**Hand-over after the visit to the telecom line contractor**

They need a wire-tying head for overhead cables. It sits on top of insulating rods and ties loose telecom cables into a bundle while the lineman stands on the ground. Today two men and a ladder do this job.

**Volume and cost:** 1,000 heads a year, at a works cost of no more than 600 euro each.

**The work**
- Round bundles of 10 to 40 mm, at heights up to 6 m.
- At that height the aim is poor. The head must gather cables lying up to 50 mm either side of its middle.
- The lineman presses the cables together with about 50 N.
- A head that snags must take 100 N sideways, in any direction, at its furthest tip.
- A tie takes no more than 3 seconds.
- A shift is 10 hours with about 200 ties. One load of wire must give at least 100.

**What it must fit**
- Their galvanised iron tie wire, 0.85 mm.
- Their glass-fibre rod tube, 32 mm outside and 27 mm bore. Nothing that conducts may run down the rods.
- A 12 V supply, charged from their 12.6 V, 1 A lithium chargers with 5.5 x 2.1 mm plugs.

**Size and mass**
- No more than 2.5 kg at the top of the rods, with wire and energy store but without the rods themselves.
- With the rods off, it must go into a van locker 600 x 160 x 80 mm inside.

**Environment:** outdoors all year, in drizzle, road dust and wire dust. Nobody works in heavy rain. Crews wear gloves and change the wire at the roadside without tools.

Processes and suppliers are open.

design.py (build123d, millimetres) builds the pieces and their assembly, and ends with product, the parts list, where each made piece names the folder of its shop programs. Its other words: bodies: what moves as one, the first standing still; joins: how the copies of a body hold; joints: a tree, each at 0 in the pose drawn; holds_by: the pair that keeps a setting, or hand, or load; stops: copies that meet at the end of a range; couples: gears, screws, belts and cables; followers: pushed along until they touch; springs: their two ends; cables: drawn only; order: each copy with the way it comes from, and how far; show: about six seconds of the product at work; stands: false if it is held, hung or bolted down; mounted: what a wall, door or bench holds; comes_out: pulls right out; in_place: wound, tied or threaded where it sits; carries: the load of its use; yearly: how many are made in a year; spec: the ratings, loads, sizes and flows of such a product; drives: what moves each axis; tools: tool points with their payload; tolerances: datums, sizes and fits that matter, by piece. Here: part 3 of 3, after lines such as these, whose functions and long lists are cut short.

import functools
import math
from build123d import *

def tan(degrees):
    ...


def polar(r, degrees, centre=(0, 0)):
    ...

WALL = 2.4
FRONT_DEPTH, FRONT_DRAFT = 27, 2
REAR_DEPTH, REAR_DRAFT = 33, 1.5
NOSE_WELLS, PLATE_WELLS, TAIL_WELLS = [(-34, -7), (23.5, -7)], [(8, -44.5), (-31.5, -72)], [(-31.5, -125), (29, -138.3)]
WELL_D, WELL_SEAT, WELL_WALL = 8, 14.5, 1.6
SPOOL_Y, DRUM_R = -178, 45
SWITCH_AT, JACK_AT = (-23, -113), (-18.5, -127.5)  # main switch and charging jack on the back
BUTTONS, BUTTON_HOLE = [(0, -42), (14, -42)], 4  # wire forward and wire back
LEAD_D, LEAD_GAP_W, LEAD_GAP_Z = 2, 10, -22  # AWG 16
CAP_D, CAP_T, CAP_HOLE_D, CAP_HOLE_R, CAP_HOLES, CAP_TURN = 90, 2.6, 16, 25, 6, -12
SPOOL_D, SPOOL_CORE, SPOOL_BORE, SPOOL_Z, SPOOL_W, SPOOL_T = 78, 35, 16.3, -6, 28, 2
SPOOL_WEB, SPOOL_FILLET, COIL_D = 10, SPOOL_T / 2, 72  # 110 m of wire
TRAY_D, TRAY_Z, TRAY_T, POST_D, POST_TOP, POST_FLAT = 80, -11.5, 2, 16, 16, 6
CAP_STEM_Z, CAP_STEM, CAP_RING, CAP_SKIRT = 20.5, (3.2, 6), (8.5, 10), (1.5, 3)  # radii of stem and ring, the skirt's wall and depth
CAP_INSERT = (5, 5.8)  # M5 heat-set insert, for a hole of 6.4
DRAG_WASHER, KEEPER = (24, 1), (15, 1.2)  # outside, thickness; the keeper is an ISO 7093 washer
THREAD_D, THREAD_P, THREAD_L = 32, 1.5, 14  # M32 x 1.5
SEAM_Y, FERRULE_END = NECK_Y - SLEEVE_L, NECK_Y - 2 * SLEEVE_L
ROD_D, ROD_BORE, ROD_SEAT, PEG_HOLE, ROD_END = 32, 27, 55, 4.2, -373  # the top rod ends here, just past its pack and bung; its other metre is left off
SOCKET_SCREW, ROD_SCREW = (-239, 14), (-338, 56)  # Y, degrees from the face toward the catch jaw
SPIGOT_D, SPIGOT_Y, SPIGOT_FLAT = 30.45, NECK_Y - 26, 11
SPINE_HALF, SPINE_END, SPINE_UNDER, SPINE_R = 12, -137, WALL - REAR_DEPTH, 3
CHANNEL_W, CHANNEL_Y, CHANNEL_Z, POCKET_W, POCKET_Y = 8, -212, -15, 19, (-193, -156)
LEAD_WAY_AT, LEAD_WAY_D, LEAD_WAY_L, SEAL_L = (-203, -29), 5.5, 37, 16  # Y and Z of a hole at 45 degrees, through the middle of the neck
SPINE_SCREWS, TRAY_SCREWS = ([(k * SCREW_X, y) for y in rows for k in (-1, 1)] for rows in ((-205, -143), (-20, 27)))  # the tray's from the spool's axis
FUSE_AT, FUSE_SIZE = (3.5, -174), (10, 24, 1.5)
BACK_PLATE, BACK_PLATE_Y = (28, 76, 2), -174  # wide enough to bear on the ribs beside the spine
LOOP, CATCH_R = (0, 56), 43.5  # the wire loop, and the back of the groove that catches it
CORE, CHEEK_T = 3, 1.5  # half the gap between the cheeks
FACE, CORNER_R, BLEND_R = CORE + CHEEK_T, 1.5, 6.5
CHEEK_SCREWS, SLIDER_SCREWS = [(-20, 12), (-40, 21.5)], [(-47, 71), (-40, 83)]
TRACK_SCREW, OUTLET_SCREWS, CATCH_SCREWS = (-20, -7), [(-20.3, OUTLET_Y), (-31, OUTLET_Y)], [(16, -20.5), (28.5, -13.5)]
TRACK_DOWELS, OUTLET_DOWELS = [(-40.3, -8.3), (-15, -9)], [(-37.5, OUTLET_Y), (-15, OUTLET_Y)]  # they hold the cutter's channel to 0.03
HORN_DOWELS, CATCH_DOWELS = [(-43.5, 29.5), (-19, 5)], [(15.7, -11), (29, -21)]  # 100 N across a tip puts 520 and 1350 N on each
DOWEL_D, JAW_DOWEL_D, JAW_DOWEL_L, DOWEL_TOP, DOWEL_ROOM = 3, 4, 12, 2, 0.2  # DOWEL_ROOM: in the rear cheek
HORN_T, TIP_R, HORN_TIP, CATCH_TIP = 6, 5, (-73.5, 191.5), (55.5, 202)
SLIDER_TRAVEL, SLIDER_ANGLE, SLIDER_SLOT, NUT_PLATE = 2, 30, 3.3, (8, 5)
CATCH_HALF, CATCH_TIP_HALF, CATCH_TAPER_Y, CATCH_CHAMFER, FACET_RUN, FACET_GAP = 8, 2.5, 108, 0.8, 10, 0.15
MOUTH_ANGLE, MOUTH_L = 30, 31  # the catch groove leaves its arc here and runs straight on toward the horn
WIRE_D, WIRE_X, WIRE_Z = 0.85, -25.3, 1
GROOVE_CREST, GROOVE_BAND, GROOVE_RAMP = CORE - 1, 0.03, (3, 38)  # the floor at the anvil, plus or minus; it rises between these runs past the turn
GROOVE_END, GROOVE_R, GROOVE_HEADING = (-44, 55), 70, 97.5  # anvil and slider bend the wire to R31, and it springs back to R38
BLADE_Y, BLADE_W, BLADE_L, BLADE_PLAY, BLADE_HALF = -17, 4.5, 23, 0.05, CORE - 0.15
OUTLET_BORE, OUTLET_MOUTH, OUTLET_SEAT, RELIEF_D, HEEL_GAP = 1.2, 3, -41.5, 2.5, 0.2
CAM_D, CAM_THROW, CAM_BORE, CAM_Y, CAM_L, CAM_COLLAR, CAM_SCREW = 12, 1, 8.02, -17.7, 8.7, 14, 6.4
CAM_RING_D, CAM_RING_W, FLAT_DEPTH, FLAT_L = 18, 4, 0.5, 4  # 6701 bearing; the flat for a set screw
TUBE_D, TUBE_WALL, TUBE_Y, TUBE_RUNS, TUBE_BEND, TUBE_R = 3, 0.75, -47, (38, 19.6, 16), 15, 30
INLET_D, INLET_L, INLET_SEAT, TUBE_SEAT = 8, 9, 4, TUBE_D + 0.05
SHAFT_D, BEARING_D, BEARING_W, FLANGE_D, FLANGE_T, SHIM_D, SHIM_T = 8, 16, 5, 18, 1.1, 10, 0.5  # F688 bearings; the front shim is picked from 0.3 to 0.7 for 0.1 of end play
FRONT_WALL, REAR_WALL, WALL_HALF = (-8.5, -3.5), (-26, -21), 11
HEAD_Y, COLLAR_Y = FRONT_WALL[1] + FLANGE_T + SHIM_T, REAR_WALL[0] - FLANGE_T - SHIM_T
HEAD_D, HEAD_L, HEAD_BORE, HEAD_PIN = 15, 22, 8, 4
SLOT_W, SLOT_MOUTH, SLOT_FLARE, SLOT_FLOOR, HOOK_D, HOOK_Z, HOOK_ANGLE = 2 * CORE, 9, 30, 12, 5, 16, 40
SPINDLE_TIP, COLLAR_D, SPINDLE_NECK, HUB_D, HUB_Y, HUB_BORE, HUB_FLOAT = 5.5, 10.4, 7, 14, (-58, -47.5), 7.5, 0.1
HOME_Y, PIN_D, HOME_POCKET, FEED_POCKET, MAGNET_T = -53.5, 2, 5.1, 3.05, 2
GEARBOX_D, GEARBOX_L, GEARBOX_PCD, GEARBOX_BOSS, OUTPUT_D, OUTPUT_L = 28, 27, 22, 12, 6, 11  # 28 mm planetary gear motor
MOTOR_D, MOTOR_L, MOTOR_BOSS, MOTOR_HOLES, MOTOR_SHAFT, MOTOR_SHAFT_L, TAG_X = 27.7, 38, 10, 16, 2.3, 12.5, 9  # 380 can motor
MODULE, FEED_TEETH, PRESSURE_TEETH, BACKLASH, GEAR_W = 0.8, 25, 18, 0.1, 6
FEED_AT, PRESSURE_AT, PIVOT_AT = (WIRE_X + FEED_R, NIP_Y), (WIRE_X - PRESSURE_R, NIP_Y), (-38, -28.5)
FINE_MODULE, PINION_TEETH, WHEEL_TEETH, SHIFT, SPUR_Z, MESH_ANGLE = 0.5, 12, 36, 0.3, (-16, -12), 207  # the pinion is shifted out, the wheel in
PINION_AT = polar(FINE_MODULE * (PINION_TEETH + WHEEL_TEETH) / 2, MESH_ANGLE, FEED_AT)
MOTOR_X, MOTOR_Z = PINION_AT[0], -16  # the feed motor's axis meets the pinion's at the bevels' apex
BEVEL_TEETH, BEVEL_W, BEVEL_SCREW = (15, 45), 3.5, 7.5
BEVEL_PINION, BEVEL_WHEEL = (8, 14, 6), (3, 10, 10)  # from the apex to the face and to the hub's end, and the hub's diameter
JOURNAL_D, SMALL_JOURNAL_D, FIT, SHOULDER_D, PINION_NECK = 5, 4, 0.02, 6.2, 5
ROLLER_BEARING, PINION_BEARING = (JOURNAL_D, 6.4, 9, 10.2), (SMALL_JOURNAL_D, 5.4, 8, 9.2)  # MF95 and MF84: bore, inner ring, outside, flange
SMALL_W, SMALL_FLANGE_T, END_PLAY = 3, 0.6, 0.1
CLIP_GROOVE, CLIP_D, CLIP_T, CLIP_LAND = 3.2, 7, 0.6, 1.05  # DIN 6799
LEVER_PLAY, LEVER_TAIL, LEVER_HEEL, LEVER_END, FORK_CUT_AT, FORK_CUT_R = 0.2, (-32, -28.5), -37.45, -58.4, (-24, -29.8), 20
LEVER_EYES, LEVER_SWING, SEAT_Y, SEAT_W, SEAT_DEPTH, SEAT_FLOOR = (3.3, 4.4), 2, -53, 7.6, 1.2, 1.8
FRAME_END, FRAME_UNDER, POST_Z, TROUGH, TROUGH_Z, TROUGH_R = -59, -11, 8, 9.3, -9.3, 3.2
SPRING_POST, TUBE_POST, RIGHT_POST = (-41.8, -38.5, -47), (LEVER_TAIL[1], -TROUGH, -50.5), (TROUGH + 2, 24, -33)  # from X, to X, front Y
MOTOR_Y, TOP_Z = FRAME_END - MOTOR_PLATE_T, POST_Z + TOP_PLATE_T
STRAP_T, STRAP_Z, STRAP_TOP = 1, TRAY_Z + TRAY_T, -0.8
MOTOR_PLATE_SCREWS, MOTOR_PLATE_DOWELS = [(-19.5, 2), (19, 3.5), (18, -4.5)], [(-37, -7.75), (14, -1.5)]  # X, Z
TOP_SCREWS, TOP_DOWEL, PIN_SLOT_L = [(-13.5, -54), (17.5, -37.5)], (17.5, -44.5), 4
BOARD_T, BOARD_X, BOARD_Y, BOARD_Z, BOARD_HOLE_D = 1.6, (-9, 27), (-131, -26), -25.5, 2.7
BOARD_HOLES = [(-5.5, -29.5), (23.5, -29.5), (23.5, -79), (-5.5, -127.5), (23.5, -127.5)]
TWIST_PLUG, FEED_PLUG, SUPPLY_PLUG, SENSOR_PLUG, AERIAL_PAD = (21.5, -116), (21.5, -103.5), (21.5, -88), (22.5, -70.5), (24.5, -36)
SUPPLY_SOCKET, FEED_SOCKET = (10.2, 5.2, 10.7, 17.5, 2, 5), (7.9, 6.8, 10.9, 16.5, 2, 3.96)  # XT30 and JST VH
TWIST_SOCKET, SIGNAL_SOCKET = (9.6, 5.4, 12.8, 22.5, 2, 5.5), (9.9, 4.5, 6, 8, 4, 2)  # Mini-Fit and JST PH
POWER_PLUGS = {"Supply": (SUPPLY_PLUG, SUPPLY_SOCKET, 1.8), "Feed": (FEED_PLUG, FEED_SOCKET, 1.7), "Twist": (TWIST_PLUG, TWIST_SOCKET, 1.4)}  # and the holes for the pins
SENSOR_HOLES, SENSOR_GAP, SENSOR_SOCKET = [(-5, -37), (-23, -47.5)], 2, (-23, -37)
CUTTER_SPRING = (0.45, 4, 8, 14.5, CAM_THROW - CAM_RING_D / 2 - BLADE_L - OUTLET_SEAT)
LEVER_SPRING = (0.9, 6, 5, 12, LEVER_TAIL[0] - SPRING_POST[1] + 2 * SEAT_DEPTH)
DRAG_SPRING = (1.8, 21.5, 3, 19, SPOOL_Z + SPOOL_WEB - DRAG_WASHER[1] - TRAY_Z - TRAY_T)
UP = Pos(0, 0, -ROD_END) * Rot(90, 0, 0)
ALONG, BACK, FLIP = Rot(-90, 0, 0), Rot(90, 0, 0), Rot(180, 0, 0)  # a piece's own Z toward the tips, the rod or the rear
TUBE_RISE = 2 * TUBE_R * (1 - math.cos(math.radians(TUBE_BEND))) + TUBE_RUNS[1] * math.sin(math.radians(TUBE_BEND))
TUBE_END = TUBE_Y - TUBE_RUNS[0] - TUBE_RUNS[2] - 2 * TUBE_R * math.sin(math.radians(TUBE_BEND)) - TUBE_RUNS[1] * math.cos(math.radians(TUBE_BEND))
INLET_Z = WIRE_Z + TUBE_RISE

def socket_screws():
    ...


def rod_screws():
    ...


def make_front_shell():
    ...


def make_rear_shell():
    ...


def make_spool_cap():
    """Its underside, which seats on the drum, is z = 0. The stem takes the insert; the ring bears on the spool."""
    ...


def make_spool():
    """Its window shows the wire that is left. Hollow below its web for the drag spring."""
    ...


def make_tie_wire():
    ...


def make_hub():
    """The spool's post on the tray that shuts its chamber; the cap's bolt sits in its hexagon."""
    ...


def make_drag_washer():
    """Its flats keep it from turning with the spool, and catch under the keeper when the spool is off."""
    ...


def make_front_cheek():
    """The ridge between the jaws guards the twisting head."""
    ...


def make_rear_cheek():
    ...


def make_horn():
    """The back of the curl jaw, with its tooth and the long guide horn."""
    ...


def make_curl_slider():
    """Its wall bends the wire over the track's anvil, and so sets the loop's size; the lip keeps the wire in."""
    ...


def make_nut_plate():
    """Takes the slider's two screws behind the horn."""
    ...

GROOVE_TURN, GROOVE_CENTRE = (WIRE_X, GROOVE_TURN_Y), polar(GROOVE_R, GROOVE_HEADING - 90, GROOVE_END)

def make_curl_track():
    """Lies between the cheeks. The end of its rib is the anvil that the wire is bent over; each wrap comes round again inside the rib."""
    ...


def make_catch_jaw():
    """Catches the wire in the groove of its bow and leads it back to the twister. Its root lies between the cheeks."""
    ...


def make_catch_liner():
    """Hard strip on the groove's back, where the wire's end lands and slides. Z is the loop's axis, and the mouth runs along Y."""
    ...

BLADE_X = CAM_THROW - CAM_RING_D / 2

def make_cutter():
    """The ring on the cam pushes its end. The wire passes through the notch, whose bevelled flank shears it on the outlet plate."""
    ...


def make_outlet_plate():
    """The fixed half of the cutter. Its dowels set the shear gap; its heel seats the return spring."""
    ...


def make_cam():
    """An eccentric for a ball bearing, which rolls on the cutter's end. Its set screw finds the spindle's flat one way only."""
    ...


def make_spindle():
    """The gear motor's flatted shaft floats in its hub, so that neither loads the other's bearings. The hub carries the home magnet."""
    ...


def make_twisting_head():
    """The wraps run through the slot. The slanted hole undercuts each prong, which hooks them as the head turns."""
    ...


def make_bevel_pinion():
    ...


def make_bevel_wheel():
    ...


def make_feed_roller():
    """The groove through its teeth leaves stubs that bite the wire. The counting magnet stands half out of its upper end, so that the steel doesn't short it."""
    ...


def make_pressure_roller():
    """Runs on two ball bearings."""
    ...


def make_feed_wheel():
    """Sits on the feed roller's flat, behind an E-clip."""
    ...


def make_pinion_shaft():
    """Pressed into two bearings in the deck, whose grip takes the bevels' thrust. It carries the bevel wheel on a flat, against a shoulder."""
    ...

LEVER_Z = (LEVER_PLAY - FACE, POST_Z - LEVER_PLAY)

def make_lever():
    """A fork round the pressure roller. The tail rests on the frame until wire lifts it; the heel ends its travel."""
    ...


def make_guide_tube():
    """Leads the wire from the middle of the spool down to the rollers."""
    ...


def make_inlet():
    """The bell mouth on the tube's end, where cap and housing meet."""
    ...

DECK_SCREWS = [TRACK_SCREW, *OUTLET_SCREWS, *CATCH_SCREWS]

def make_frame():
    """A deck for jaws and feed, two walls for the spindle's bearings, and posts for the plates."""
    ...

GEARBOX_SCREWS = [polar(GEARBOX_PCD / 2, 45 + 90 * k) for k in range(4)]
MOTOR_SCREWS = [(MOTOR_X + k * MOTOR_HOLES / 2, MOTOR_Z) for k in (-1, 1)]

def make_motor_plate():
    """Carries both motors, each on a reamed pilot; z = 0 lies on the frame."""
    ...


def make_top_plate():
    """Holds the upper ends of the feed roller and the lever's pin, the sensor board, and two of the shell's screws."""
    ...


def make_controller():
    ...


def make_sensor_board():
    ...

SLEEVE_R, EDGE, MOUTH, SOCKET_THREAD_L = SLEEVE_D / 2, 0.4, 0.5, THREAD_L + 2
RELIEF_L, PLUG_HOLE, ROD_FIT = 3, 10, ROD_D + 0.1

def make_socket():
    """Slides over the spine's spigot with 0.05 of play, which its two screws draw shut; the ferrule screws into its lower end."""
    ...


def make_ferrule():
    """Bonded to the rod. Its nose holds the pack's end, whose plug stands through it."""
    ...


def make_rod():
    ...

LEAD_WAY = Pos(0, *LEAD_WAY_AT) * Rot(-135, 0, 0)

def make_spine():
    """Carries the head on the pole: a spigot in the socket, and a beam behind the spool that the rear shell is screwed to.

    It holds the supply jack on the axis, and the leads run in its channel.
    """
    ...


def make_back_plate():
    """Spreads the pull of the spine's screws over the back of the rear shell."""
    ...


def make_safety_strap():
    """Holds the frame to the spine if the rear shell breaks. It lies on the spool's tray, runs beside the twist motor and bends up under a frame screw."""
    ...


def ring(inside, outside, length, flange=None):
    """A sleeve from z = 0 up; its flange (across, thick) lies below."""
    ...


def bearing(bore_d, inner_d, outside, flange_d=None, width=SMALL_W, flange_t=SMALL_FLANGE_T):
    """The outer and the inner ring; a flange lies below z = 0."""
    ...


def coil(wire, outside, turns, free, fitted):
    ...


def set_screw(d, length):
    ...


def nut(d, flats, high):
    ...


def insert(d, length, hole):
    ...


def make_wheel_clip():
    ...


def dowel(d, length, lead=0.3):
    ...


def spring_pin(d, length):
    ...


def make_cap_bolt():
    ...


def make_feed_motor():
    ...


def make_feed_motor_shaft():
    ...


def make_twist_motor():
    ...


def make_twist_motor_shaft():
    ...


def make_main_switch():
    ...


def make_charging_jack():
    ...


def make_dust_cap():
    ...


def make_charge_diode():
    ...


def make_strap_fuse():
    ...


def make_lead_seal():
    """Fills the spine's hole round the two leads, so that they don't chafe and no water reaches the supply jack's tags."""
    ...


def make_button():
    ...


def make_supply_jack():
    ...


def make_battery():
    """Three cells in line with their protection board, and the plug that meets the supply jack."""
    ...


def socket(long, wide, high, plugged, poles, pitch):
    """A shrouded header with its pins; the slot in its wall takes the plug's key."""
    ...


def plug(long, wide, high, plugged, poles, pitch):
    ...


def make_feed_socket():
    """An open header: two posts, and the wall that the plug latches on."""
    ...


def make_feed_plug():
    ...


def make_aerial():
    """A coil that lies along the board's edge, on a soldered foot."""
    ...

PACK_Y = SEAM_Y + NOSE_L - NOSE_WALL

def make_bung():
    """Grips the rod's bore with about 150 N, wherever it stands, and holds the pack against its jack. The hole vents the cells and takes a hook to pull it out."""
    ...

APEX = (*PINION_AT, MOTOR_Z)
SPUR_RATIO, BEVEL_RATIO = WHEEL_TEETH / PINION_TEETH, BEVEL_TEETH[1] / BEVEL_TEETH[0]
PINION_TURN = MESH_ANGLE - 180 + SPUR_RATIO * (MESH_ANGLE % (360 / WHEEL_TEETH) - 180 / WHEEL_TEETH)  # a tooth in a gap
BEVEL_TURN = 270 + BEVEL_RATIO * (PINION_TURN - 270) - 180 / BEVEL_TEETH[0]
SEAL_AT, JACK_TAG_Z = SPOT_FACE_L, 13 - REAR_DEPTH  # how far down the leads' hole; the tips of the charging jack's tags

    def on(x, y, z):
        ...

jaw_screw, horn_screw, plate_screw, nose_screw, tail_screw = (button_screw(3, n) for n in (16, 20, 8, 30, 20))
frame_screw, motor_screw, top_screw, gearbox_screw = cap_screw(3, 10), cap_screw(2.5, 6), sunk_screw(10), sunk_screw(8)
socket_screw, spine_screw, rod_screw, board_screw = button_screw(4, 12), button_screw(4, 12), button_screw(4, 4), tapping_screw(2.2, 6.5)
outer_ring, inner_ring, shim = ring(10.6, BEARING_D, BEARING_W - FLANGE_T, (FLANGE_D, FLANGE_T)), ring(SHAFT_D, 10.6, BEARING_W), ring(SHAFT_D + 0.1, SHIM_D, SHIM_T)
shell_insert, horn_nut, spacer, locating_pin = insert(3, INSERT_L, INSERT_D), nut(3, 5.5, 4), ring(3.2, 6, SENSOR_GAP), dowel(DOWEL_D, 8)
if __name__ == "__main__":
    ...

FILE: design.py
    bearing_seats = [on(0, FRONT_WALL[1], 0) * BACK, on(0, REAR_WALL[0], 0) * ALONG]
    roller_rings, pinion_rings, pressure_rings = bearing(*ROLLER_BEARING), bearing(*PINION_BEARING), bearing(*PINION_BEARING[:3])
    cam_rings, cam_axis = bearing(CAM_D, CAM_COLLAR + 0.4, CAM_RING_D, width=CAM_RING_W), on(CAM_THROW, CAM_Y, 0) * ALONG
    roller_seats = [on(*FEED_AT, -FACE) * FLIP, on(*FEED_AT, POST_Z)]
    pinion_seats = [on(*PINION_AT, -FACE - SMALL_FLANGE_T) * FLIP, on(*PINION_AT, FRAME_UNDER)]
    pressure_seats = [on(*PRESSURE_AT, z) for z in (WIRE_Z - SMALL_W, WIRE_Z)]
    pinion_axis, wheel_axis = on(*PINION_AT, 0) * Rot(0, 0, PINION_TURN), on(*APEX) * Rot(0, 0, PINION_TURN) * FLIP
    cutter_dowel, jaw_dowel, button = dowel(DOWEL_D, JAW_DOWEL_L), dowel(JAW_DOWEL_D, JAW_DOWEL_L, 0.4), make_button()
    supply_place, feed_place, twist_place = (on(*at, BOARD_Z + BOARD_T) * Rot(0, 0, 90) for at in (SUPPLY_PLUG, FEED_PLUG, TWIST_PLUG))
    signal_places = [on(*SENSOR_PLUG, BOARD_Z + BOARD_T) * Rot(0, 0, 90), on(*SENSOR_SOCKET, TOP_Z + SENSOR_GAP + BOARD_T)]
    signal_socket, signal_plug = socket(*SIGNAL_SOCKET), plug(*SIGNAL_SOCKET)
    spool_axis, motor_axis, horn_back = on(0, SPOOL_Y, 0), on(MOTOR_X, 0, MOTOR_Z), -FACE - HORN_T

    assembly = Compound(children=[
        UP * make_rear_shell(),  # Rear shell-1
        UP * make_front_shell(),  # Front shell-1
        *[on(*at, z) * shell_insert for places, z in ((NOSE_WELLS, FRAME_UNDER), (TAIL_WELLS, 0)) for at in places],  # Shell insert
        *[on(*at, WELL_SEAT) * nose_screw for at in NOSE_WELLS],  # Nose screw
        *[on(*at, WELL_SEAT) * tail_screw for at in TAIL_WELLS],  # Tail screw
        *[on(*at, z) * plate_screw for places, z in ((PLATE_WELLS, WELL_SEAT), (SENSOR_HOLES, TOP_Z + SENSOR_GAP + BOARD_T)) for at in places],  # Plate screw
        UP * make_frame(),  # Frame-1
        *[seat * outer_ring for seat in bearing_seats],  # Bearing outer ring
        *[seat * Pos(0, 0, -FLANGE_T) * inner_ring for seat in bearing_seats],  # Bearing inner ring
        *[seat * Pos(0, 0, -FLANGE_T - SHIM_T) * shim for seat in bearing_seats],  # Thrust washer
        UP * ALONG * make_spindle(),  # Spindle-1
        on(0, HEAD_Y, 0) * ALONG * make_twisting_head(),  # Twisting head-1
        on(0, CAM_Y, 0) * ALONG * make_cam(),  # Cam-1
        cam_axis * cam_rings[0],  # Cam bearing outer ring-1
        cam_axis * cam_rings[1],  # Cam bearing inner ring-1
        on(SHAFT_D / 2 - FLAT_DEPTH + 4, CAM_Y + CAM_SCREW, 0) * Rot(0, 90, 0) * set_screw(3, 4),  # Cam set screw-1
        on(0, HEAD_Y + HEAD_PIN, 0) * spring_pin(PIN_D, 14),  # Cross pin-1
        on(0, HOME_Y, HUB_D / 2 - 2) * dowel(5, 2, 0.15),  # Home magnet-1
        on(0, FRAME_END, 0) * BACK * make_motor_plate(),  # Motor plate-1
        UP * make_safety_strap(),  # Safety strap-1
        *[on(x, MOTOR_Y - under, z) * BACK * frame_screw for (x, z), under in zip(MOTOR_PLATE_SCREWS, (0, 0, STRAP_T))],  # Frame screw
        *[on(x, MOTOR_Y + 0.2, z) * ALONG * locating_pin for x, z in MOTOR_PLATE_DOWELS],  # Dowel
        on(*TOP_DOWEL, TOP_Z - 9) * locating_pin,  # Dowel-3
        on(0, MOTOR_Y, 0) * ALONG * make_twist_motor(),  # Twist motor-1
        on(0, MOTOR_Y, 0) * ALONG * make_twist_motor_shaft(),  # Twist motor shaft-1
        *[on(x, FRAME_END, z) * ALONG * gearbox_screw for x, z in GEARBOX_SCREWS],  # Gearbox screw
        motor_axis * Pos(0, MOTOR_Y) * ALONG * make_feed_motor(),  # Feed motor-1
        motor_axis * Pos(0, MOTOR_Y) * ALONG * make_feed_motor_shaft(),  # Feed motor shaft-1
        *[on(x, FRAME_END, z) * ALONG * motor_screw for x, z in MOTOR_SCREWS],  # Motor screw
        on(*APEX) * BACK * Rot(0, 0, BEVEL_TURN) * make_bevel_pinion(),  # Bevel pinion-1
        wheel_axis * make_bevel_wheel(),  # Bevel wheel-1
        wheel_axis * Pos(SMALL_JOURNAL_D / 2 - FLAT_DEPTH + 3, 0, BEVEL_SCREW) * Rot(0, 90, 0) * set_screw(3, 3),  # Bevel set screw-1
        pinion_axis * make_pinion_shaft(),  # Pinion shaft-1
        *[seat * pinion_rings[0] for seat in pinion_seats],  # Pinion bearing outer ring
        *[seat * pinion_rings[1] for seat in pinion_seats],  # Pinion bearing inner ring
        on(*FEED_AT, SPUR_Z[0]) * make_feed_wheel(),  # Feed wheel-1
        on(*FEED_AT, SPUR_Z[0] - CLIP_T) * make_wheel_clip(),  # Wheel clip-1
        on(*FEED_AT, WIRE_Z) * make_feed_roller(),  # Feed roller-1
        on(*FEED_AT, TOP_Z - 2) * dowel(3, 2, 0.15),  # Feed magnet-1
        *[seat * roller_rings[0] for seat in roller_seats],  # Roller bearing outer ring
        *[seat * roller_rings[1] for seat in roller_seats],  # Roller bearing inner ring
        UP * make_lever(),  # Lever-1
        on(*PIVOT_AT, FRAME_UNDER + 0.5) * dowel(DOWEL_D, 22),  # Lever pin-1
        on(*PRESSURE_AT, WIRE_Z) * make_pressure_roller(),  # Pressure roller-1
        *[seat * pressure_rings[0] for seat in pressure_seats],  # Pressure bearing outer ring
        *[seat * pressure_rings[1] for seat in pressure_seats],  # Pressure bearing inner ring
        on(*PRESSURE_AT, LEVER_Z[0] + 0.05) * dowel(SMALL_JOURNAL_D, 12, 0.4),  # Roller pin-1
        on(SPRING_POST[1] - SEAT_DEPTH, SEAT_Y, SEAT_FLOOR + LEVER_SPRING[1] / 2 + 0.1) * Rot(0, 90, 0) * coil(*LEVER_SPRING),  # Lever spring-1
        on(0, 0, POST_Z) * make_top_plate(),  # Top plate-1
        *[on(*at, TOP_Z) * top_screw for at in TOP_SCREWS],  # Top screw
        on(0, 0, TOP_Z + SENSOR_GAP) * make_sensor_board(),  # Sensor board-1
        *[on(*at, TOP_Z) * spacer for at in SENSOR_HOLES],  # Spacer
        on(WIRE_X, TUBE_Y, WIRE_Z) * BACK * Rot(0, 0, 90) * make_guide_tube(),  # Guide tube-1
        on(WIRE_X, TUBE_END + INLET_SEAT, INLET_Z) * BACK * make_inlet(),  # Inlet-1
        UP * make_rear_cheek(),  # Rear cheek-1
        UP * make_front_cheek(),  # Front cheek-1
        UP * make_curl_track(),  # Curl track-1
        UP * make_catch_jaw(),  # Catch jaw-1
        on(*LOOP, 0) * Rot(0, 0, MOUTH_ANGLE) * make_catch_liner(),  # Catch liner-1
        *[on(*at, DOWEL_TOP - JAW_DOWEL_L) * cutter_dowel for at in TRACK_DOWELS + OUTLET_DOWELS],  # Cutter dowel
        *[on(*at, DOWEL_TOP - JAW_DOWEL_L) * jaw_dowel for at in CATCH_DOWELS + HORN_DOWELS],  # Jaw dowel
        UP * make_outlet_plate(),  # Outlet plate-1
        on(BLADE_X, BLADE_Y + BLADE_PLAY, 0) * make_cutter(),  # Cutter-1
        on(OUTLET_SEAT, BLADE_Y + BLADE_PLAY + BLADE_W / 2, 0) * Rot(0, 90, 0) * coil(*CUTTER_SPRING),  # Cutter spring-1
        on(0, 0, horn_back) * make_horn(),  # Horn-1
        UP * make_curl_slider(),  # Curl slider-1
        on(0, 0, horn_back - NUT_PLATE[1]) * make_nut_plate(),  # Nut plate-1
        *[on(*at, FACE) * jaw_screw for at in DECK_SCREWS],  # Jaw screw
        *[on(*at, FACE) * horn_screw for at in (*CHEEK_SCREWS, *SLIDER_SCREWS)],  # Horn screw
        *[on(*at, horn_back) * FLIP * horn_nut for at in CHEEK_SCREWS],  # Horn nut
        on(0, 0, BOARD_Z) * make_controller(),  # Controller-1
        *[on(*at, BOARD_Z + BOARD_T) * board_screw for at in BOARD_HOLES],  # Board screw
        on(*AERIAL_PAD, BOARD_Z + BOARD_T) * make_aerial(),  # Aerial-1
        supply_place * socket(*SUPPLY_SOCKET),  # Supply socket-1
        supply_place * plug(*SUPPLY_SOCKET),  # Supply plug-1
        feed_place * make_feed_socket(),  # Feed socket-1
        feed_place * make_feed_plug(),  # Feed plug-1
        twist_place * socket(*TWIST_SOCKET),  # Twist socket-1
        twist_place * plug(*TWIST_SOCKET),  # Twist plug-1
        *[on(*at, BOARD_Z) * FLIP * button for at in BUTTONS],  # Button
        *[place * signal_socket for place in signal_places],  # Signal socket
        *[place * signal_plug for place in signal_places],  # Signal plug
        on(*SWITCH_AT, -REAR_DEPTH) * FLIP * make_main_switch(),  # Main switch-1
        on(*JACK_AT, -REAR_DEPTH) * FLIP * make_charging_jack(),  # Charging jack-1
        on(*JACK_AT, WALL - REAR_DEPTH) * nut(8, 11, 2),  # Jack nut-1
        on(*JACK_AT, -REAR_DEPTH - 2) * FLIP * make_dust_cap(),  # Dust cap-1
        on(JACK_AT[0] - 2.5, JACK_AT[1], JACK_TAG_Z) * make_charge_diode(),  # Charge diode-1

        spool_axis * Pos(0, 0, TRAY_Z) * make_hub(),  # Hub-1
        *[spool_axis * Pos(*at, TRAY_Z + TRAY_T + STRAP_T * (at[1] > 0)) * plate_screw for at in TRAY_SCREWS],  # Hub screw
        spool_axis * Pos(0, 0, POST_TOP - 2.5) * FLIP * make_cap_bolt(),  # Cap bolt-1
        spool_axis * Pos(0, 0, POST_TOP) * ring(5.3, *KEEPER),  # Keeper-1
        spool_axis * Pos(0, 0, POST_TOP + KEEPER[1]) * nut(5, 8, 2.5),  # Bolt nut-1
        spool_axis * Pos(0, 0, TRAY_Z + TRAY_T) * coil(*DRAG_SPRING),  # Drag spring-1
        spool_axis * Pos(0, 0, SPOOL_Z + SPOOL_WEB - DRAG_WASHER[1]) * make_drag_washer(),  # Drag washer-1
        spool_axis * Pos(0, 0, SPOOL_Z) * make_spool(),  # Spool-1
        spool_axis * Pos(0, 0, SPOOL_Z) * make_tie_wire(),  # Tie wire-1
        spool_axis * Pos(0, 0, FRONT_DEPTH) * Rot(0, 0, CAP_TURN) * make_spool_cap(),  # Spool cap-1
        spool_axis * Pos(0, 0, CAP_STEM_Z) * FLIP * insert(*CAP_INSERT, 2 * CAP_STEM[0]),  # Cap insert-1
        UP * make_spine(),  # Spine-1
        on(0, 0, -REAR_DEPTH - BACK_PLATE[2]) * make_back_plate(),  # Back plate-1
        *[on(*at, -REAR_DEPTH - BACK_PLATE[2]) * FLIP * spine_screw for at in SPINE_SCREWS],  # Spine screw
        on(*FUSE_AT, CHANNEL_Z) * FLIP * make_strap_fuse(),  # Strap fuse-1
        UP * LEAD_WAY * Pos(0, 0, -SEAL_AT - SEAL_L) * make_lead_seal(),  # Lead seal-1
        on(0, SPIGOT_Y, 0) * BACK * make_supply_jack(),  # Supply jack-1
        on(0, SEAM_Y, 0) * ALONG * make_socket(),  # Socket-1
        *[UP * place * socket_screw for place in socket_screws()],  # Socket screw
        on(0, SEAM_Y, 0) * ALONG * make_ferrule(),  # Ferrule-1
        on(0, ROD_END, 0) * ALONG * make_rod(),  # Rod-1
        *[UP * place * rod_screw for place in rod_screws()],  # Rod screw
        on(0, PACK_Y, 0) * ALONG * make_battery(),  # Battery-1
        on(0, ROD_END, 0) * ALONG * make_bung(),  # Bung-1
    ])


# ---------------------------------------------------------------- product

def at(x, y, z):
    return [x, -z, y - ROD_END]


def way(x, y, z):
    return [x, -z, y]


FRONT, REAR, TIPS, POLE, LEFT, RIGHT = way(0, 0, 1), way(0, 0, -1), way(0, 1, 0), way(0, -1, 0), way(-1, 0, 0), way(1, 0, 0)


def spoke(degrees):
    """The way out from the pole's axis, turned from the face toward the catch jaw."""
    z, x = polar(1, degrees)
    return way(x, 0, z)


def copies(name, *numbers):
    return [f"{name}-{n}" for n in numbers]


def put(names, side=None, travel=20):
    return {"put": [names] if isinstance(names, str) else names, **({"from": side, "travel": travel} if side else {})}


def group(name, *steps):
    return {"group": name, "steps": list(steps)}


def made(name, material, finish, **more):
    return {name: {"folder": name.lower().replace(" ", "_"), "material": material, "finish": finish, **more}}


def spring(name):
    return made(name, "stainless steel 304" if name == "Drag spring" else "spring steel", "steel")


def ball_bearing(name, size, grams):
    return {f"{name} {ring} ring": {"bought": size, "finish": "steel", "grams": round(share * grams, 2)} for ring, share in (("outer", 0.7), ("inner", 0.3))}


def rings(name, n=1):
    return [f"{name} outer ring-{n}", f"{name} inner ring-{n}"]


def thread(d, pitch, start, end, male=False):
    return {"male": male, "d": d, "pitch": pitch, "from": list(start), "to": list(end)}


def lead(d, finish, *points):
    return {"d": d, "finish": finish, "through": [["head", at(*p), way(*heading)] for p, heading in points]}


RISE, FALL, ACROSS, ON = (0, 0, 1), (0, 0, -1), (1, 0, 0), (0, 1, 0)
TAG_Y = MOTOR_Y - MOTOR_L - 2.8
SWITCH_TAGS = [(SWITCH_AT[0] + k * 3.5, SWITCH_AT[1], 16.5 - REAR_DEPTH) for k in (1, -1)]
JACK_MINUS, CATHODE = (JACK_AT[0] + 2.5, JACK_AT[1], JACK_TAG_Z - 0.5), (JACK_AT[0] - 2.5, JACK_AT[1], JACK_TAG_Z + 9.5)
FUSE_ENDS = [(FUSE_AT[0], FUSE_AT[1] + k * (FUSE_SIZE[1] / 2 - 2), CHANNEL_Z - FUSE_SIZE[2] - LEAD_D / 2) for k in (-1, 1)]


def into(name, pole):
    """The last stretch of a lead, down into its side of a power plug, to the end of its contact."""
    (x, y), (_, _, high, _, _, pitch), _ = POWER_PLUGS[name]
    return [((x, y + pitch / 2 * pole, z), FALL) for z in (6, BOARD_Z + BOARD_T + high - 1)]


def from_rod(pole):
    """A supply lead from its jack, through the seal, into the spine's channel."""
    through = [(tuple((LEAD_WAY * Pos(0.6 * LEAD_D * pole, 0, -depth)).position), (0, 1, -1)) for depth in (SEAL_AT + SEAL_L, SEAL_AT + SEAL_L / 2, SEAL_AT)]
    return [((2.5 * pole, SPIGOT_Y + 13.5, 0), ON), *through, ((1.5 * pole, POCKET_Y[0] - 8, -21.5), ON)]


def to_housing(pole):
    """On along the channel, and through the gap in the chamber's wall."""
    return [((1.5 * pole, y, -18.5), ON) for y in (POCKET_Y[1] + 5, SPINE_END)]


ORANGE, BLACK_STEEL, BLACK_ZINC, PHOSPHATED, BLACK_ANODISED = "#fb8c3c plastic", "blackened steel", "black zinc", "black phosphate", "black anodised"
SLIDER_WAY, POWER_SOCKETS = way(*polar(1, SLIDER_ANGLE), 0), [f"{name} socket-1" for name in POWER_PLUGS]
GEAR_MOTOR, CAN_MOTOR = "28 mm planetary gear motor 12 V 35 W short-time, 20:1, 720 rpm", "380 DC motor 12 V 40 W short-time, 21000 rpm free, ball bearings"

product = {
    "name": "Pole-mounted wire-tying head for overhead cables",
    "yearly": 1000,
    "pieces": {
        **made("Front shell", "PA6-GF30", ORANGE), **made("Rear shell", "PA6-GF30", ORANGE), **made("Spool cap", "PA6-GF30", ORANGE),
        **made("Spool", "ABS", "black plastic"), **made("Hub", "acetal (POM)", "black plastic"), **made("Drag washer", "stainless steel 304", "stainless steel"),
        **made("Front cheek", "wear steel 450 HB", PHOSPHATED), **made("Rear cheek", "wear steel 450 HB", PHOSPHATED), **made("Nut plate", "mild steel S235", BLACK_ZINC),
        **made("Curl track", "alloy steel 42CrMo4", PHOSPHATED), **made("Curl slider", "alloy steel 42CrMo4", PHOSPHATED),
        **made("Horn", "aluminium 7075-T6", BLACK_ANODISED), **made("Catch jaw", "aluminium 7075-T6", BLACK_ANODISED), **made("Catch liner", "stainless spring steel 301", "stainless steel"),
        **made("Cutter", "tool steel O1", "steel"), **made("Outlet plate", "tool steel O1", "steel"), **made("Cam", "steel C45", "steel"),
        **made("Spindle", "alloy steel 42CrMo4", "steel"), **made("Twisting head", "alloy steel 42CrMo4", PHOSPHATED),
        **made("Feed roller", "case-hardening steel 16MnCr5", "steel"), **made("Pressure roller", "case-hardening steel 16MnCr5", "steel"),
        **made("Pinion shaft", "case-hardening steel 16MnCr5", "steel"), **made("Feed wheel", "alloy steel 42CrMo4", "steel"), **made("Lever", "steel C45", BLACK_STEEL),
        **made("Guide tube", "stainless steel 304", "stainless steel"), **made("Inlet", "steel C45", BLACK_STEEL),
        **made("Frame", "aluminium 6061-T6", "aluminium"), **made("Motor plate", "aluminium 6061-T6", "aluminium"), **made("Top plate", "aluminium 6061-T6", "aluminium"),
        **made("Socket", "aluminium 6061-T6", "chrome", threads=[thread(THREAD_D, THREAD_P, (0, 0, 0), (0, 0, SOCKET_THREAD_L))]),
        **made("Ferrule", "aluminium 6061-T6", "chrome", threads=[thread(THREAD_D, THREAD_P, (0, 0, THREAD_L), (0, 0, RELIEF_L), True)]),
        **made("Spine", "aluminium 7075-T6", "aluminium"),
        **made("Back plate", "stainless steel 304", "stainless steel"), **made("Safety strap", "stainless steel 304", "stainless steel"),
        **made("Rod", "filament-wound GRP", "#d8d01e plastic"),
        **made("Controller", "FR4", "green"), **made("Sensor board", "FR4", "green"),
        **spring("Cutter spring"), **spring("Lever spring"), **spring("Drag spring"),
        "Feed motor": {"bought": CAN_MOTOR, "finish": "zinc steel", "grams": 75, "threads": [thread(2.5, 0.45, (k * MOTOR_HOLES / 2, 0, 0), (k * MOTOR_HOLES / 2, 0, -4)) for k in (-1, 1)]},
        "Feed motor shaft": {"bought": CAN_MOTOR, "finish": "steel", "material": "steel C45"},
        "Twist motor": {"bought": GEAR_MOTOR, "finish": "zinc steel", "grams": 164, "threads": [thread(3, 0.5, (*p, 0), (*p, -6)) for p in GEARBOX_SCREWS]},
        "Twist motor shaft": {"bought": GEAR_MOTOR, "finish": "steel", "material": "steel C45"},
        **ball_bearing("Bearing", "F688ZZ flanged ball bearing 8x16x5", 4.3), **ball_bearing("Cam bearing", "6701ZZ ball bearing 12x18x4", 3.1),
        **ball_bearing("Roller bearing", "MF95ZZ flanged ball bearing 5x9x3", 0.7), **ball_bearing("Pinion bearing", "MF84ZZ flanged ball bearing 4x8x3, clearance MC5", 0.6),
        **ball_bearing("Pressure bearing", "MR84ZZ ball bearing 4x8x3, clearance MC5", 0.55),
        "Thrust washer": {"bought": "shim washer 8x10x0.5", "finish": "steel", "material": "spring steel"},
        "Bevel pinion": {"bought": "bevel pinion, module 0.5, 15 teeth, bore 2.3, nitrided", "finish": BLACK_STEEL, "material": "steel C45"},
        "Bevel wheel": {"bought": "bevel gear, module 0.5, 45 teeth, bore 4, nitrided", "finish": BLACK_STEEL, "material": "steel C45",
                        "threads": [thread(3, 0.5, (BEVEL_WHEEL[2] / 2, 0, BEVEL_SCREW), (SMALL_JOURNAL_D / 2, 0, BEVEL_SCREW))]},
        "Cross pin": {"bought": "spring pin ISO 8752 2x14", "finish": BLACK_STEEL, "material": "spring steel"}, "Wheel clip": {"bought": "DIN6799 3.2"},
        **{name: {"bought": f"hardened dowel pin ISO 8734 {d}x{JAW_DOWEL_L}", "finish": "steel", "material": "bearing steel 100Cr6"} for name, d in (("Cutter dowel", DOWEL_D), ("Jaw dowel", JAW_DOWEL_D))},
        "Dowel": {"bought": "ISO2338 3x8"}, "Lever pin": {"bought": "ISO2338 3x22"}, "Roller pin": {"bought": "ISO2338 4x12"},
        "Home magnet": {"bought": "MAGNET 5x2"}, "Feed magnet": {"bought": "MAGNET 3x2"},  # the feed's is magnetised across
        **{name: {"bought": size, "finish": BLACK_ZINC} for name, size in {
            "Nose screw": "ISO7380 M3x30", "Tail screw": "ISO7380 M3x20", "Plate screw": "ISO7380 M3x8", "Jaw screw": "ISO7380 M3x16", "Horn screw": "ISO7380 M3x20", "Horn nut": "ISO10511 M3",
            "Frame screw": "ISO4762 M3x10", "Motor screw": "ISO4762 M2.5x6", "Top screw": "ISO10642 M3x10", "Gearbox screw": "ISO10642 M3x8",
            "Cam set screw": "ISO4026 M3x4", "Bevel set screw": "ISO4026 M3x3", "Hub screw": "ISO7380 M3x8", "Spine screw": "ISO7380 M4x12"}.items()},
        "Socket screw": {"bought": "ISO7380 M4x12", "finish": "stainless steel"}, "Rod screw": {"bought": "ISO7380 M4x4", "finish": "stainless steel"},
        "Board screw": {"bought": "TAPPING 2.2x6.5"}, "Cap bolt": {"bought": "ISO4017 M5x12"}, "Bolt nut": {"bought": "ISO4035 M5"},
        "Keeper": {"bought": "large washer ISO 7093, 5.3x15x1.2", "finish": "zinc steel", "material": "mild steel S235"},
        "Shell insert": {"bought": "INSERT M3x6"},
        "Cap insert": {"bought": "brass heat-set insert M5x5.8 for a 6.4 hole", "finish": "brass", "material": "brass C360", "threads": [thread(5, 0.8, (0, 0, 0), (0, 0, -CAP_INSERT[1]))]},
        "Spacer": {"bought": "nylon spacer 3.2x6x2", "finish": "white plastic", "material": "PA6"},
        **{f"{name} {half}": {"bought": f"{kind} {half}, 2 pins, {amps} A", "finish": f"{colour} plastic", "grams": 1} for half in ("socket", "plug")
           for name, kind, amps, colour in (("Supply", "XT30", 15, "yellow"), ("Feed", "JST VH open", 10, "white"), ("Twist", "Mini-Fit Plus", 13, "white"))},
        "Button": {"bought": "sealed tactile switch 6x6x8", "finish": "black plastic", "grams": 0.3},
        "Strap fuse": {"bought": "resettable strap fuse 20 V, holds 4.5 A, trips at 9 A, sleeved", "finish": "white plastic", "grams": 0.8},
        "Charge diode": {"bought": "Schottky diode 2 A 40 V, axial", "finish": "black plastic", "grams": 0.3},
        "Dust cap": {"bought": "rubber dust cap for a 5.5 mm socket", "finish": "black rubber", "material": "rubber EPDM"},
        "Lead seal": {"bought": "neutral-cure silicone sealant", "finish": "grey rubber", "material": "silicone"},
        "Signal socket": {"bought": "JST PH header, 4 pins", "finish": "white plastic", "grams": 0.3},
        "Signal plug": {"bought": "JST PH plug, 4 pins", "finish": "white plastic", "grams": 0.3},
        "Aerial": {"bought": "helical aerial 868 MHz, 4.6x20", "finish": "copper", "grams": 0.9},
        "Main switch": {"bought": "SWITCH rocker"}, "Charging jack": {"bought": "JACK 5.5x2.1"},
        "Jack nut": {"bought": "panel nut M8x1", "finish": "nickel", "material": "brass C360", "threads": [thread(8, 1, (0, 0, 0), (0, 0, 2))]},
        "Supply jack": {"bought": "DC-099 panel socket 5.5x2.1, 10 A", "finish": "nickel", "grams": 6, "threads": [thread(12, 1, (0, 0, 0), (0, 0, -9), True)]},
        "Battery": {"bought": "lithium-ion stick battery pack 11.1 V 2 Ah 15 A with protection board and thermistor", "finish": "blue plastic", "grams": 140},
        "Bung": {"bought": "rubber stopper 30x7 with a 5 mm hole", "finish": "yellow rubber", "material": "rubber EPDM"},
        "Tie wire": {"bought": "galvanised iron tie wire 0.85 mm, coil of 110 m", "finish": "zinc steel", "grams": 490},
    },
    "bodies": {
        "head": ["Frame-1"],
        "feed roller": ["Feed roller-1", "Feed magnet-1", "Feed wheel-1", "Wheel clip-1", *copies("Roller bearing inner ring", 1, 2)],
        "pinion shaft": ["Pinion shaft-1", "Bevel wheel-1", "Bevel set screw-1", *copies("Pinion bearing inner ring", 1, 2)],
        "rotor": ["Feed motor shaft-1", "Bevel pinion-1"],
        "lever": ["Lever-1", "Roller pin-1", *copies("Pressure bearing inner ring", 1, 2)],
        "pressure roller": ["Pressure roller-1", *copies("Pressure bearing outer ring", 1, 2)],
        "spindle": ["Spindle-1", "Twisting head-1", "Cross pin-1", "Cam-1", "Cam set screw-1", "Cam bearing inner ring-1", "Home magnet-1", "Twist motor shaft-1",
                    *copies("Bearing inner ring", 1, 2), *copies("Thrust washer", 1, 2)],
        "cam ring": ["Cam bearing outer ring-1"],
        "blade": ["Cutter-1"],
        "slider": ["Curl slider-1", "Nut plate-1", *copies("Horn screw", 3, 4)],
        "spool": ["Spool-1", "Tie wire-1"],
        "cap": ["Spool cap-1", "Cap insert-1"],
    },
    # Screws in metal get thread locker, but for the slider's two; gears and cutter are greased.
    # The spring pin and the inner rings on spindle and roller pin are drawn as they sit, without the oversize that they come with
    "joins": [
        *[[name, "Rear shell-1", "press"] for name in copies("Shell insert", 1, 2, 3, 4)], ["Cap insert-1", "Spool cap-1", "press"], ["Main switch-1", "Rear shell-1", "press"],
        *[[name, "Frame-1", "press"] for name in (*copies("Bearing outer ring", 1, 2), *copies("Pinion bearing outer ring", 1, 2), "Roller bearing outer ring-1", "Lever pin-1",
                                                  *copies("Dowel", 1, 2, 3), *copies("Cutter dowel", 1, 2, 3, 4), *copies("Jaw dowel", 1, 2))],
        *[[f"{name}-{n}", seat, "press"] for n in (1, 2) for name, seat in (
            ("Bearing inner ring", "Spindle-1"), ("Pinion bearing inner ring", "Pinion shaft-1"),
            ("Pressure bearing inner ring", "Roller pin-1"), ("Pressure bearing outer ring", "Pressure roller-1"))],
        ["Cross pin-1", "Spindle-1", "press"], ["Cross pin-1", "Twisting head-1", "press"], ["Cam bearing inner ring-1", "Cam-1", "glue"], ["Bevel pinion-1", "Feed motor shaft-1", "press"],
        ["Roller bearing outer ring-2", "Top plate-1", "press"], ["Roller pin-1", "Lever-1", "press"], *[[name, "Horn-1", "press"] for name in copies("Jaw dowel", 3, 4)],
        *[[name, "Feed roller-1", "glue"] for name in copies("Roller bearing inner ring", 1, 2)],
        ["Wheel clip-1", "Feed roller-1", "snap"], ["Catch liner-1", "Catch jaw-1", "glue"], ["Strap fuse-1", "Spine-1", "glue"], ["Lead seal-1", "Spine-1", "glue"],
        ["Dust cap-1", "Charging jack-1", "press"], ["Charge diode-1", "Charging jack-1", "solder"],
        ["Home magnet-1", "Spindle-1", "glue"], ["Feed magnet-1", "Feed roller-1", "glue"], ["Guide tube-1", "Frame-1", "glue"], ["Inlet-1", "Guide tube-1", "glue"],
        ["Rod-1", "Ferrule-1", "glue"], ["Bung-1", "Rod-1", "press"], ["Tie wire-1", "Spool-1", "linked"],
        *[[name, "Controller-1", "solder"] for name in (*POWER_SOCKETS, "Signal socket-1", "Aerial-1", *copies("Button", 1, 2))], ["Signal socket-2", "Sensor board-1", "solder"],
        *[[f"{kind} plug-{n}", f"{kind} socket-{n}", "press"] for kind, n in (*[(name, 1) for name in POWER_PLUGS], ("Signal", 1), ("Signal", 2))],
    ],
    "joints": [
        {"name": "feed", "type": "hinge", "on": "head", "moves": "feed roller", "at": at(*FEED_AT, WIRE_Z), "axis": REAR},
        {"name": "feed pinion", "type": "hinge", "on": "head", "moves": "pinion shaft", "at": at(*PINION_AT, (FRAME_UNDER - FACE) / 2), "axis": FRONT},
        {"name": "feed rotor", "type": "hinge", "on": "head", "moves": "rotor", "at": at(MOTOR_X, MOTOR_Y, MOTOR_Z), "axis": POLE},
        {"name": "pressure lever", "type": "hinge", "on": "head", "moves": "lever", "at": at(*PIVOT_AT, WIRE_Z), "axis": REAR, "range": [0, LEVER_SWING]},
        {"name": "pressure roller", "type": "hinge", "on": "lever", "moves": "pressure roller", "at": at(*PRESSURE_AT, WIRE_Z), "axis": FRONT},
        {"name": "twister", "type": "hinge", "on": "head", "moves": "spindle", "at": at(0, HEAD_Y, 0), "axis": TIPS},
        {"name": "cam ring", "type": "hinge", "on": "spindle", "moves": "cam ring", "at": at(CAM_THROW, CAM_Y + CAM_RING_W / 2, 0), "axis": TIPS},
        {"name": "cutter", "type": "slide", "on": "head", "moves": "blade", "at": at(BLADE_X - BLADE_L / 2, BLADE_Y + BLADE_W / 2, 0), "axis": LEFT, "range": [0, 2 * CAM_THROW]},
        {"name": "curl slider", "type": "slide", "on": "head", "moves": "slider", "at": at(*SLIDER_SCREWS[0], 0), "axis": SLIDER_WAY, "range": [-SLIDER_TRAVEL, SLIDER_TRAVEL], "holds_by": ["Curl slider-1", "Horn-1"]},
        {"name": "spool", "type": "hinge", "on": "head", "moves": "spool", "at": at(0, SPOOL_Y, SPOOL_Z + SPOOL_W / 2), "axis": REAR, "holds_by": ["Drag washer-1", "Spool-1"]},
        {"name": "cap", "type": "screw", "on": "head", "moves": "cap", "at": at(0, SPOOL_Y, FRONT_DEPTH), "axis": FRONT, "pitch": 0.8, "range": [0, 2340], "comes_out": True},
    ],
    "stops": [
        *[{"joint": "pressure lever", "at": end, "between": ["Lever-1", "Frame-1"]} for end in (0, LEVER_SWING)],
        *[{"joint": "curl slider", "at": k * SLIDER_TRAVEL, "between": ["Horn screw-3", "Horn-1"]} for k in (-1, 1)],
        {"joint": "cap", "at": 0, "between": ["Spool cap-1", "Front shell-1"]},
    ],
    "couples": [
        {"follows": "feed pinion", "drive": "feed", "ratio": SPUR_RATIO, "between": ["Pinion shaft-1", "Feed wheel-1"]},
        {"follows": "feed rotor", "drive": "feed pinion", "ratio": BEVEL_RATIO, "between": ["Bevel pinion-1", "Bevel wheel-1"]},
        {"follows": "pressure roller", "drive": "feed", "ratio": FEED_TEETH / PRESSURE_TEETH, "between": ["Pressure roller-1", "Feed roller-1"]},
    ],
    "followers": [{"joint": "cutter", "between": ["Cutter-1", "Cam bearing outer ring-1"], "toward": -1}],
    "springs": [
        {"copy": "Cutter spring-1", "from": ["head", at(OUTLET_SEAT, BLADE_Y + BLADE_PLAY + BLADE_W / 2, 0)], "to": ["blade", at(BLADE_X - BLADE_L, BLADE_Y + BLADE_PLAY + BLADE_W / 2, 0)]},
        {"copy": "Lever spring-1", "from": ["head", at(SPRING_POST[1] - SEAT_DEPTH, SEAT_Y, (SEAT_FLOOR + POST_Z) / 2)], "to": ["lever", at(LEVER_TAIL[0] + SEAT_DEPTH, SEAT_Y, (SEAT_FLOOR + POST_Z) / 2)]},
    ],
    # Both motors give 5 mN m an ampere: 28 mN m at 16500 rpm for the feed and 14400 for the twister, and 47 at the 10 A limit.
    # One, two or three wraps are 290, 540 or 790 mm. It slows over the last 250 mm, so that a full spool stops with it; three wraps take 0.6 s.
    # Twister: x 20 x 0.8. The cut of 200 N takes 0.25 N m in the first half turn. It twists until the current rises: 4 turns on the largest bundle,
    # 12 on a small one, in 0.3 to 1 s. It comes home backward, at creep speed.
    "drives": [
        {"joint": "feed", "by": ["Feed motor-1", "Feed motor shaft-1"], "rated": 0.22, "peak": 0.38, "speed": 11000},
        {"joint": "twister", "by": ["Twist motor-1", "Twist motor shaft-1"], "rated": 0.45, "peak": 0.75, "speed": 4300},
    ],
    "tools": [{"on": "Twisting head-1", "at": at(0, HEAD_Y + HOOK_Z, 0), "payload_kg": 0.05}],  # it carries nothing but the tie
    # 12 V rail: battery, its plug in the supply jack, strap fuse, main switch (which cuts both drives), supply plug J1, 10 A fuse F1; 10 A at most, one motor at a time.
    # The 5 milliohm shunt R1 and its amplifier U3 report the current, which ends the twist and limits both motors. A feed current too high is a jam, too low an empty spool: the buzzer tells.
    # The charging jack feeds the battery ahead of the switch, through the diode, so its pin is dead and a reversed charger does nothing; it takes a 12.6 V, 1 A lithium charger.
    # 3.3 V rail: regulator U1, 60 mA, for the processor U2, the 868 MHz radio A1, the buzzer, the buttons and the Hall sensors.
    # Three half bridges run both motors both ways. Feed motor: plug J2, between Q2/Q3 on gate driver U4 and the shared Q4/Q5 on U5. Twist motor: plug J3, between Q4/Q5 and Q6/Q7 on U6.
    # The buttons SW1 and SW2 thread the wire and back it out; held at switch-on, SW1 makes a trial tie and SW2 pairs the remote.
    # Feed counter and home switch: on the sensor board, by the four-core ribbon to J4; home is trimmed by a stored delay. The start button is on a remote, which is left out
    "cables": [
        lead(LEAD_D, "red plastic", *from_rod(1), (FUSE_ENDS[0], ON)),
        lead(LEAD_D, "red plastic", (FUSE_ENDS[1], ON), *to_housing(1), ((-4, -125, -17.5), (-1, 1, 0)), (SWITCH_TAGS[0], (-1, 0.8, 0))),
        lead(LEAD_D, "black plastic", *from_rod(-1), ((-4, FUSE_AT[1], -21.5), ON), *to_housing(-1), (JACK_MINUS, (-1, 0.2, -0.2))),
        lead(LEAD_D, "red plastic", (CATHODE, (0, 1, 0.4)), (SWITCH_TAGS[0], (0, 0.5, -1))),
        lead(LEAD_D, "red plastic", (SWITCH_TAGS[1], RISE), ((-19, -111, 6), (0.2, 0.1, 1)), ((-8, -101, 21), (1, 1, 0.1)), ((10, -87, 20), (1, 0.4, -0.2)), *into("Supply", 1)),
        lead(LEAD_D, "black plastic", (JACK_MINUS, RISE), ((-17, -121, 6), (0, 0.3, 1)), ((-6, -106, 21), (1, 1.2, 0)), ((10, -92, 20), (1, 0.4, -0.2)), *into("Supply", -1)),
        lead(LEAD_D, "red plastic", ((MOTOR_X + TAG_X, TAG_Y, MOTOR_Z), RISE), ((-17.5, -102, 5), RISE), ((-6, -101.5, 16.5), ACROSS), ((10, -101.5, 16.5), ACROSS), *into("Feed", 1)),
        lead(LEAD_D, "blue plastic", ((MOTOR_X - TAG_X, TAG_Y, MOTOR_Z), RISE), ((-34, -104, 5), (0.1, 0, 1)), ((-20, -104.5, 17), ACROSS), ((10, -105.5, 16.5), ACROSS), *into("Feed", -1)),
        lead(LEAD_D, "red plastic", ((TAG_X, TAG_Y - GEARBOX_L, 0), RISE), ((TAG_X, TAG_Y - GEARBOX_L, 7), RISE), ((15, -124, 14.5), (1, 1, 0)), *into("Twist", -1)),
        lead(LEAD_D, "blue plastic", ((-TAG_X, TAG_Y - GEARBOX_L, 0), RISE), ((-TAG_X, TAG_Y - GEARBOX_L, 8), RISE), ((0, -125, 18), (1, 0.6, 0)), ((11, -117, 18), (1, 0.5, 0)), *into("Twist", 1)),
        lead(1.1, "grey plastic", ((*SENSOR_SOCKET, TOP_Z + SENSOR_GAP + BOARD_T + SIGNAL_SOCKET[3]), RISE), ((-23, -42.5, 28.5), (0, -1, 0)), ((-21, -55, 21), (0.4, -1, -0.3)),
             ((-6, -66, 19), ACROSS), ((11, SENSOR_PLUG[1], 18), ACROSS), ((*SENSOR_PLUG, 6), FALL), ((*SENSOR_PLUG, BOARD_Z + BOARD_T + SIGNAL_SOCKET[3]), FALL)),
        lead(WIRE_D, "zinc steel", ((*polar(COIL_D / 2 + WIRE_D / 2, 161, (0, SPOOL_Y)), INLET_Z), (0.33, 1, 0)), ((WIRE_X, TUBE_END - 4, INLET_Z), ON), ((WIRE_X, TUBE_END + TUBE_RUNS[2], INLET_Z), ON),
             ((WIRE_X, (TUBE_END + TUBE_RUNS[2] + TUBE_Y - TUBE_RUNS[0]) / 2, WIRE_Z + TUBE_RISE / 2), (0, 1, -tan(TUBE_BEND))), ((WIRE_X, TUBE_Y - TUBE_RUNS[0], WIRE_Z), ON), ((WIRE_X, BLADE_Y, WIRE_Z), ON)),
    ],
    "order": [
        group("spindle", put("Spindle-1"), put("Home magnet-1", FRONT), put("Thrust washer-2", TIPS, 40), put(rings("Bearing", 2), TIPS, 40)),
        group("pinion shaft", put("Pinion shaft-1"), put(rings("Pinion bearing", 2), FRONT)),
        group("cam", put("Cam-1"), put(rings("Cam bearing"), POLE)),
        group("motors", put("Motor plate-1"), put(["Twist motor-1", "Twist motor shaft-1"], POLE), put(copies("Gearbox screw", 1, 2, 3, 4), TIPS), put(["Feed motor-1", "Feed motor shaft-1"], POLE),
              put(copies("Motor screw", 1, 2), TIPS), put("Bevel pinion-1", TIPS)),
        group("feed roller", put("Feed roller-1"), put("Feed magnet-1", FRONT)),
        group("pressure roller", put("Pressure roller-1"), put(rings("Pressure bearing", 1), REAR), put(rings("Pressure bearing", 2), FRONT)),
        group("lever", put("Lever-1"), put("@pressure roller", RIGHT), put("Roller pin-1", FRONT)),
        group("top plate", put("Top plate-1"), put(rings("Roller bearing", 2), REAR)),
        group("catch jaw", put("Catch jaw-1"), put("Catch liner-1", LEFT, 60)),
        group("horn", put("Horn-1"), put(copies("Jaw dowel", 3, 4), FRONT)),
        group("sensors", put("Sensor board-1"), put("Signal socket-2", FRONT)),
        group("guide", put("Guide tube-1"), put("Inlet-1", POLE)),
        group("mechanism", put("Frame-1"), put(copies("Dowel", 1, 2), POLE),
              put(rings("Roller bearing", 1), FRONT), put("@pinion shaft", REAR), put(rings("Pinion bearing", 1), FRONT), put(["Lever pin-1", "Dowel-3"], FRONT, 25),
              put("@cam", FRONT, 25), put("@spindle", POLE, 70), put(rings("Bearing", 1), TIPS), put("Cam set screw-1", RIGHT, 35), put("Thrust washer-1", TIPS), put("Twisting head-1", TIPS), put("Cross pin-1", FRONT),
              put("@feed roller", FRONT, 35), put("Feed wheel-1", REAR), put("Wheel clip-1", RIGHT, 55),
              put("@motors", POLE, 45), put("Safety strap-1", POLE, 40), put(copies("Frame screw", 1, 2, 3), POLE, 80), put("Bevel wheel-1", REAR), put("Bevel set screw-1", way(*polar(1, PINION_TURN), 0), 60),
              put("@lever", FRONT, 25), put("Lever spring-1", FRONT),
              put("@top plate", FRONT), put(copies("Top screw", 1, 2), FRONT), put(copies("Spacer", 1, 2), FRONT), put("@sensors", FRONT), put(copies("Plate screw", 3, 4), FRONT), put("@guide", POLE, 35),
              put("Rear cheek-1", TIPS, 55), put([*copies("Cutter dowel", 1, 2, 3, 4), *copies("Jaw dowel", 1, 2)], FRONT, 25),
              put("Curl track-1", FRONT, 25), put("@catch jaw", FRONT, 25), put("Outlet plate-1", FRONT), put("Cutter-1", FRONT), put("Cutter spring-1", FRONT),
              put("Front cheek-1", FRONT), put([*copies("Jaw screw", 1, 2, 3, 4, 5), *copies("Horn screw", 1, 2)], FRONT, 25), put("@horn", REAR), put(copies("Horn nut", 1, 2), REAR),
              put("Curl slider-1", FRONT), put("Nut plate-1", REAR), put(copies("Horn screw", 3, 4), FRONT, 25)),
        group("controller", put("Controller-1"), put([*POWER_SOCKETS, "Signal socket-1", "Aerial-1"], FRONT), put(copies("Button", 1, 2), REAR)),
        group("hub", put("Hub-1"), put("Cap bolt-1", REAR, 45), put("Drag spring-1", FRONT, 40), put("Drag washer-1", FRONT, 30), put("Keeper-1", FRONT), put("Bolt nut-1", FRONT)),
        group("spine", put("Spine-1"), put("Supply jack-1", POLE), {"put": ["Lead seal-1"], "in_place": "poured"}, put("Strap fuse-1", REAR)),
        group("spool", put("Spool-1"), {"put": ["Tie wire-1"], "in_place": "wound"}),
        group("cap", put("Spool cap-1"), put("Cap insert-1", REAR)),
        group("rod", put("Ferrule-1"), put("Rod-1", POLE, 60), put("Rod screw-1", spoke(ROD_SCREW[1])),
              put("Rod screw-2", spoke(ROD_SCREW[1] + 180)), put("Battery-1", POLE, 130), put("Bung-1", POLE)),
        put("Rear shell-1"), put(copies("Shell insert", 1, 2, 3, 4), FRONT), put(["Main switch-1", "Charging jack-1"], REAR), put("Jack nut-1", FRONT, 35), put("Charge diode-1", FRONT, 25), put("Dust cap-1", REAR),
        put("@controller", FRONT, 35), put(copies("Board screw", 1, 2, 3, 4, 5), FRONT, 35), put("@spine", FRONT, 35), put("Back plate-1", REAR), put(copies("Spine screw", 1, 2, 3, 4), REAR),
        put("@hub", FRONT), put(copies("Hub screw", 1, 2), FRONT),
        put("@mechanism", FRONT, 40), put(copies("Hub screw", 3, 4), FRONT), put([*[f"{name} plug-1" for name in POWER_PLUGS], *copies("Signal plug", 1, 2)], FRONT, 40),
        put("Front shell-1", FRONT, 35), put([*copies("Nose screw", 1, 2), *copies("Tail screw", 1, 2), *copies("Plate screw", 1, 2)], FRONT, 45),
        put("Socket-1", POLE, 30), put("Socket screw-1", spoke(SOCKET_SCREW[1])),
        put("Socket screw-2", spoke(SOCKET_SCREW[1] + 180)),
        put("@spool", FRONT, 40), put("@cap", FRONT), put("@rod", POLE, 50),
    ],
    "show": [
        {"move": {"curl slider": -SLIDER_TRAVEL}, "seconds": 0.4}, {"move": {"curl slider": 0}, "seconds": 0.4},
        {"move": {"feed": 4500, "spool": 1250, "pressure lever": 1.2}, "seconds": 2.4, "steady": True},
        {"move": {"twister": 2340}, "seconds": 2.4}, {"move": {"twister": 2160}, "seconds": 0.6},
    ],
    "carries": [{"on": ["Front cheek-1", "Rear cheek-1"], "newtons": 50}],
    "tolerances": {"Curl track": {"datums": [(TRACK_SCREW[0], 0, CORE), (*HORN_DOWELS[0], 0), (*TRACK_DOWELS[1], 0)],
                                  "features": [{"at": (*polar(GROOVE_R, GROOVE_HEADING + 95, GROOVE_CENTRE), GROOVE_CREST), "place": GROOVE_BAND}]}},
    "stands": False, "mounted": ["Rod-1"],
    "spec": {"grams": 1940, "volts": 12, "run_hours": 10,
             "loads": [{"on": "Horn-1", "newtons": 100, "way": REAR, "at": at(*HORN_TIP, -FACE)}, {"on": "Catch jaw-1", "newtons": 100, "way": REAR, "at": at(*CATCH_TIP, CATCH_TIP_HALF)},
                       {"joint": "twister", "newton_metres": 0.75}, {"joint": "feed", "newton_metres": 0.38}]},
}
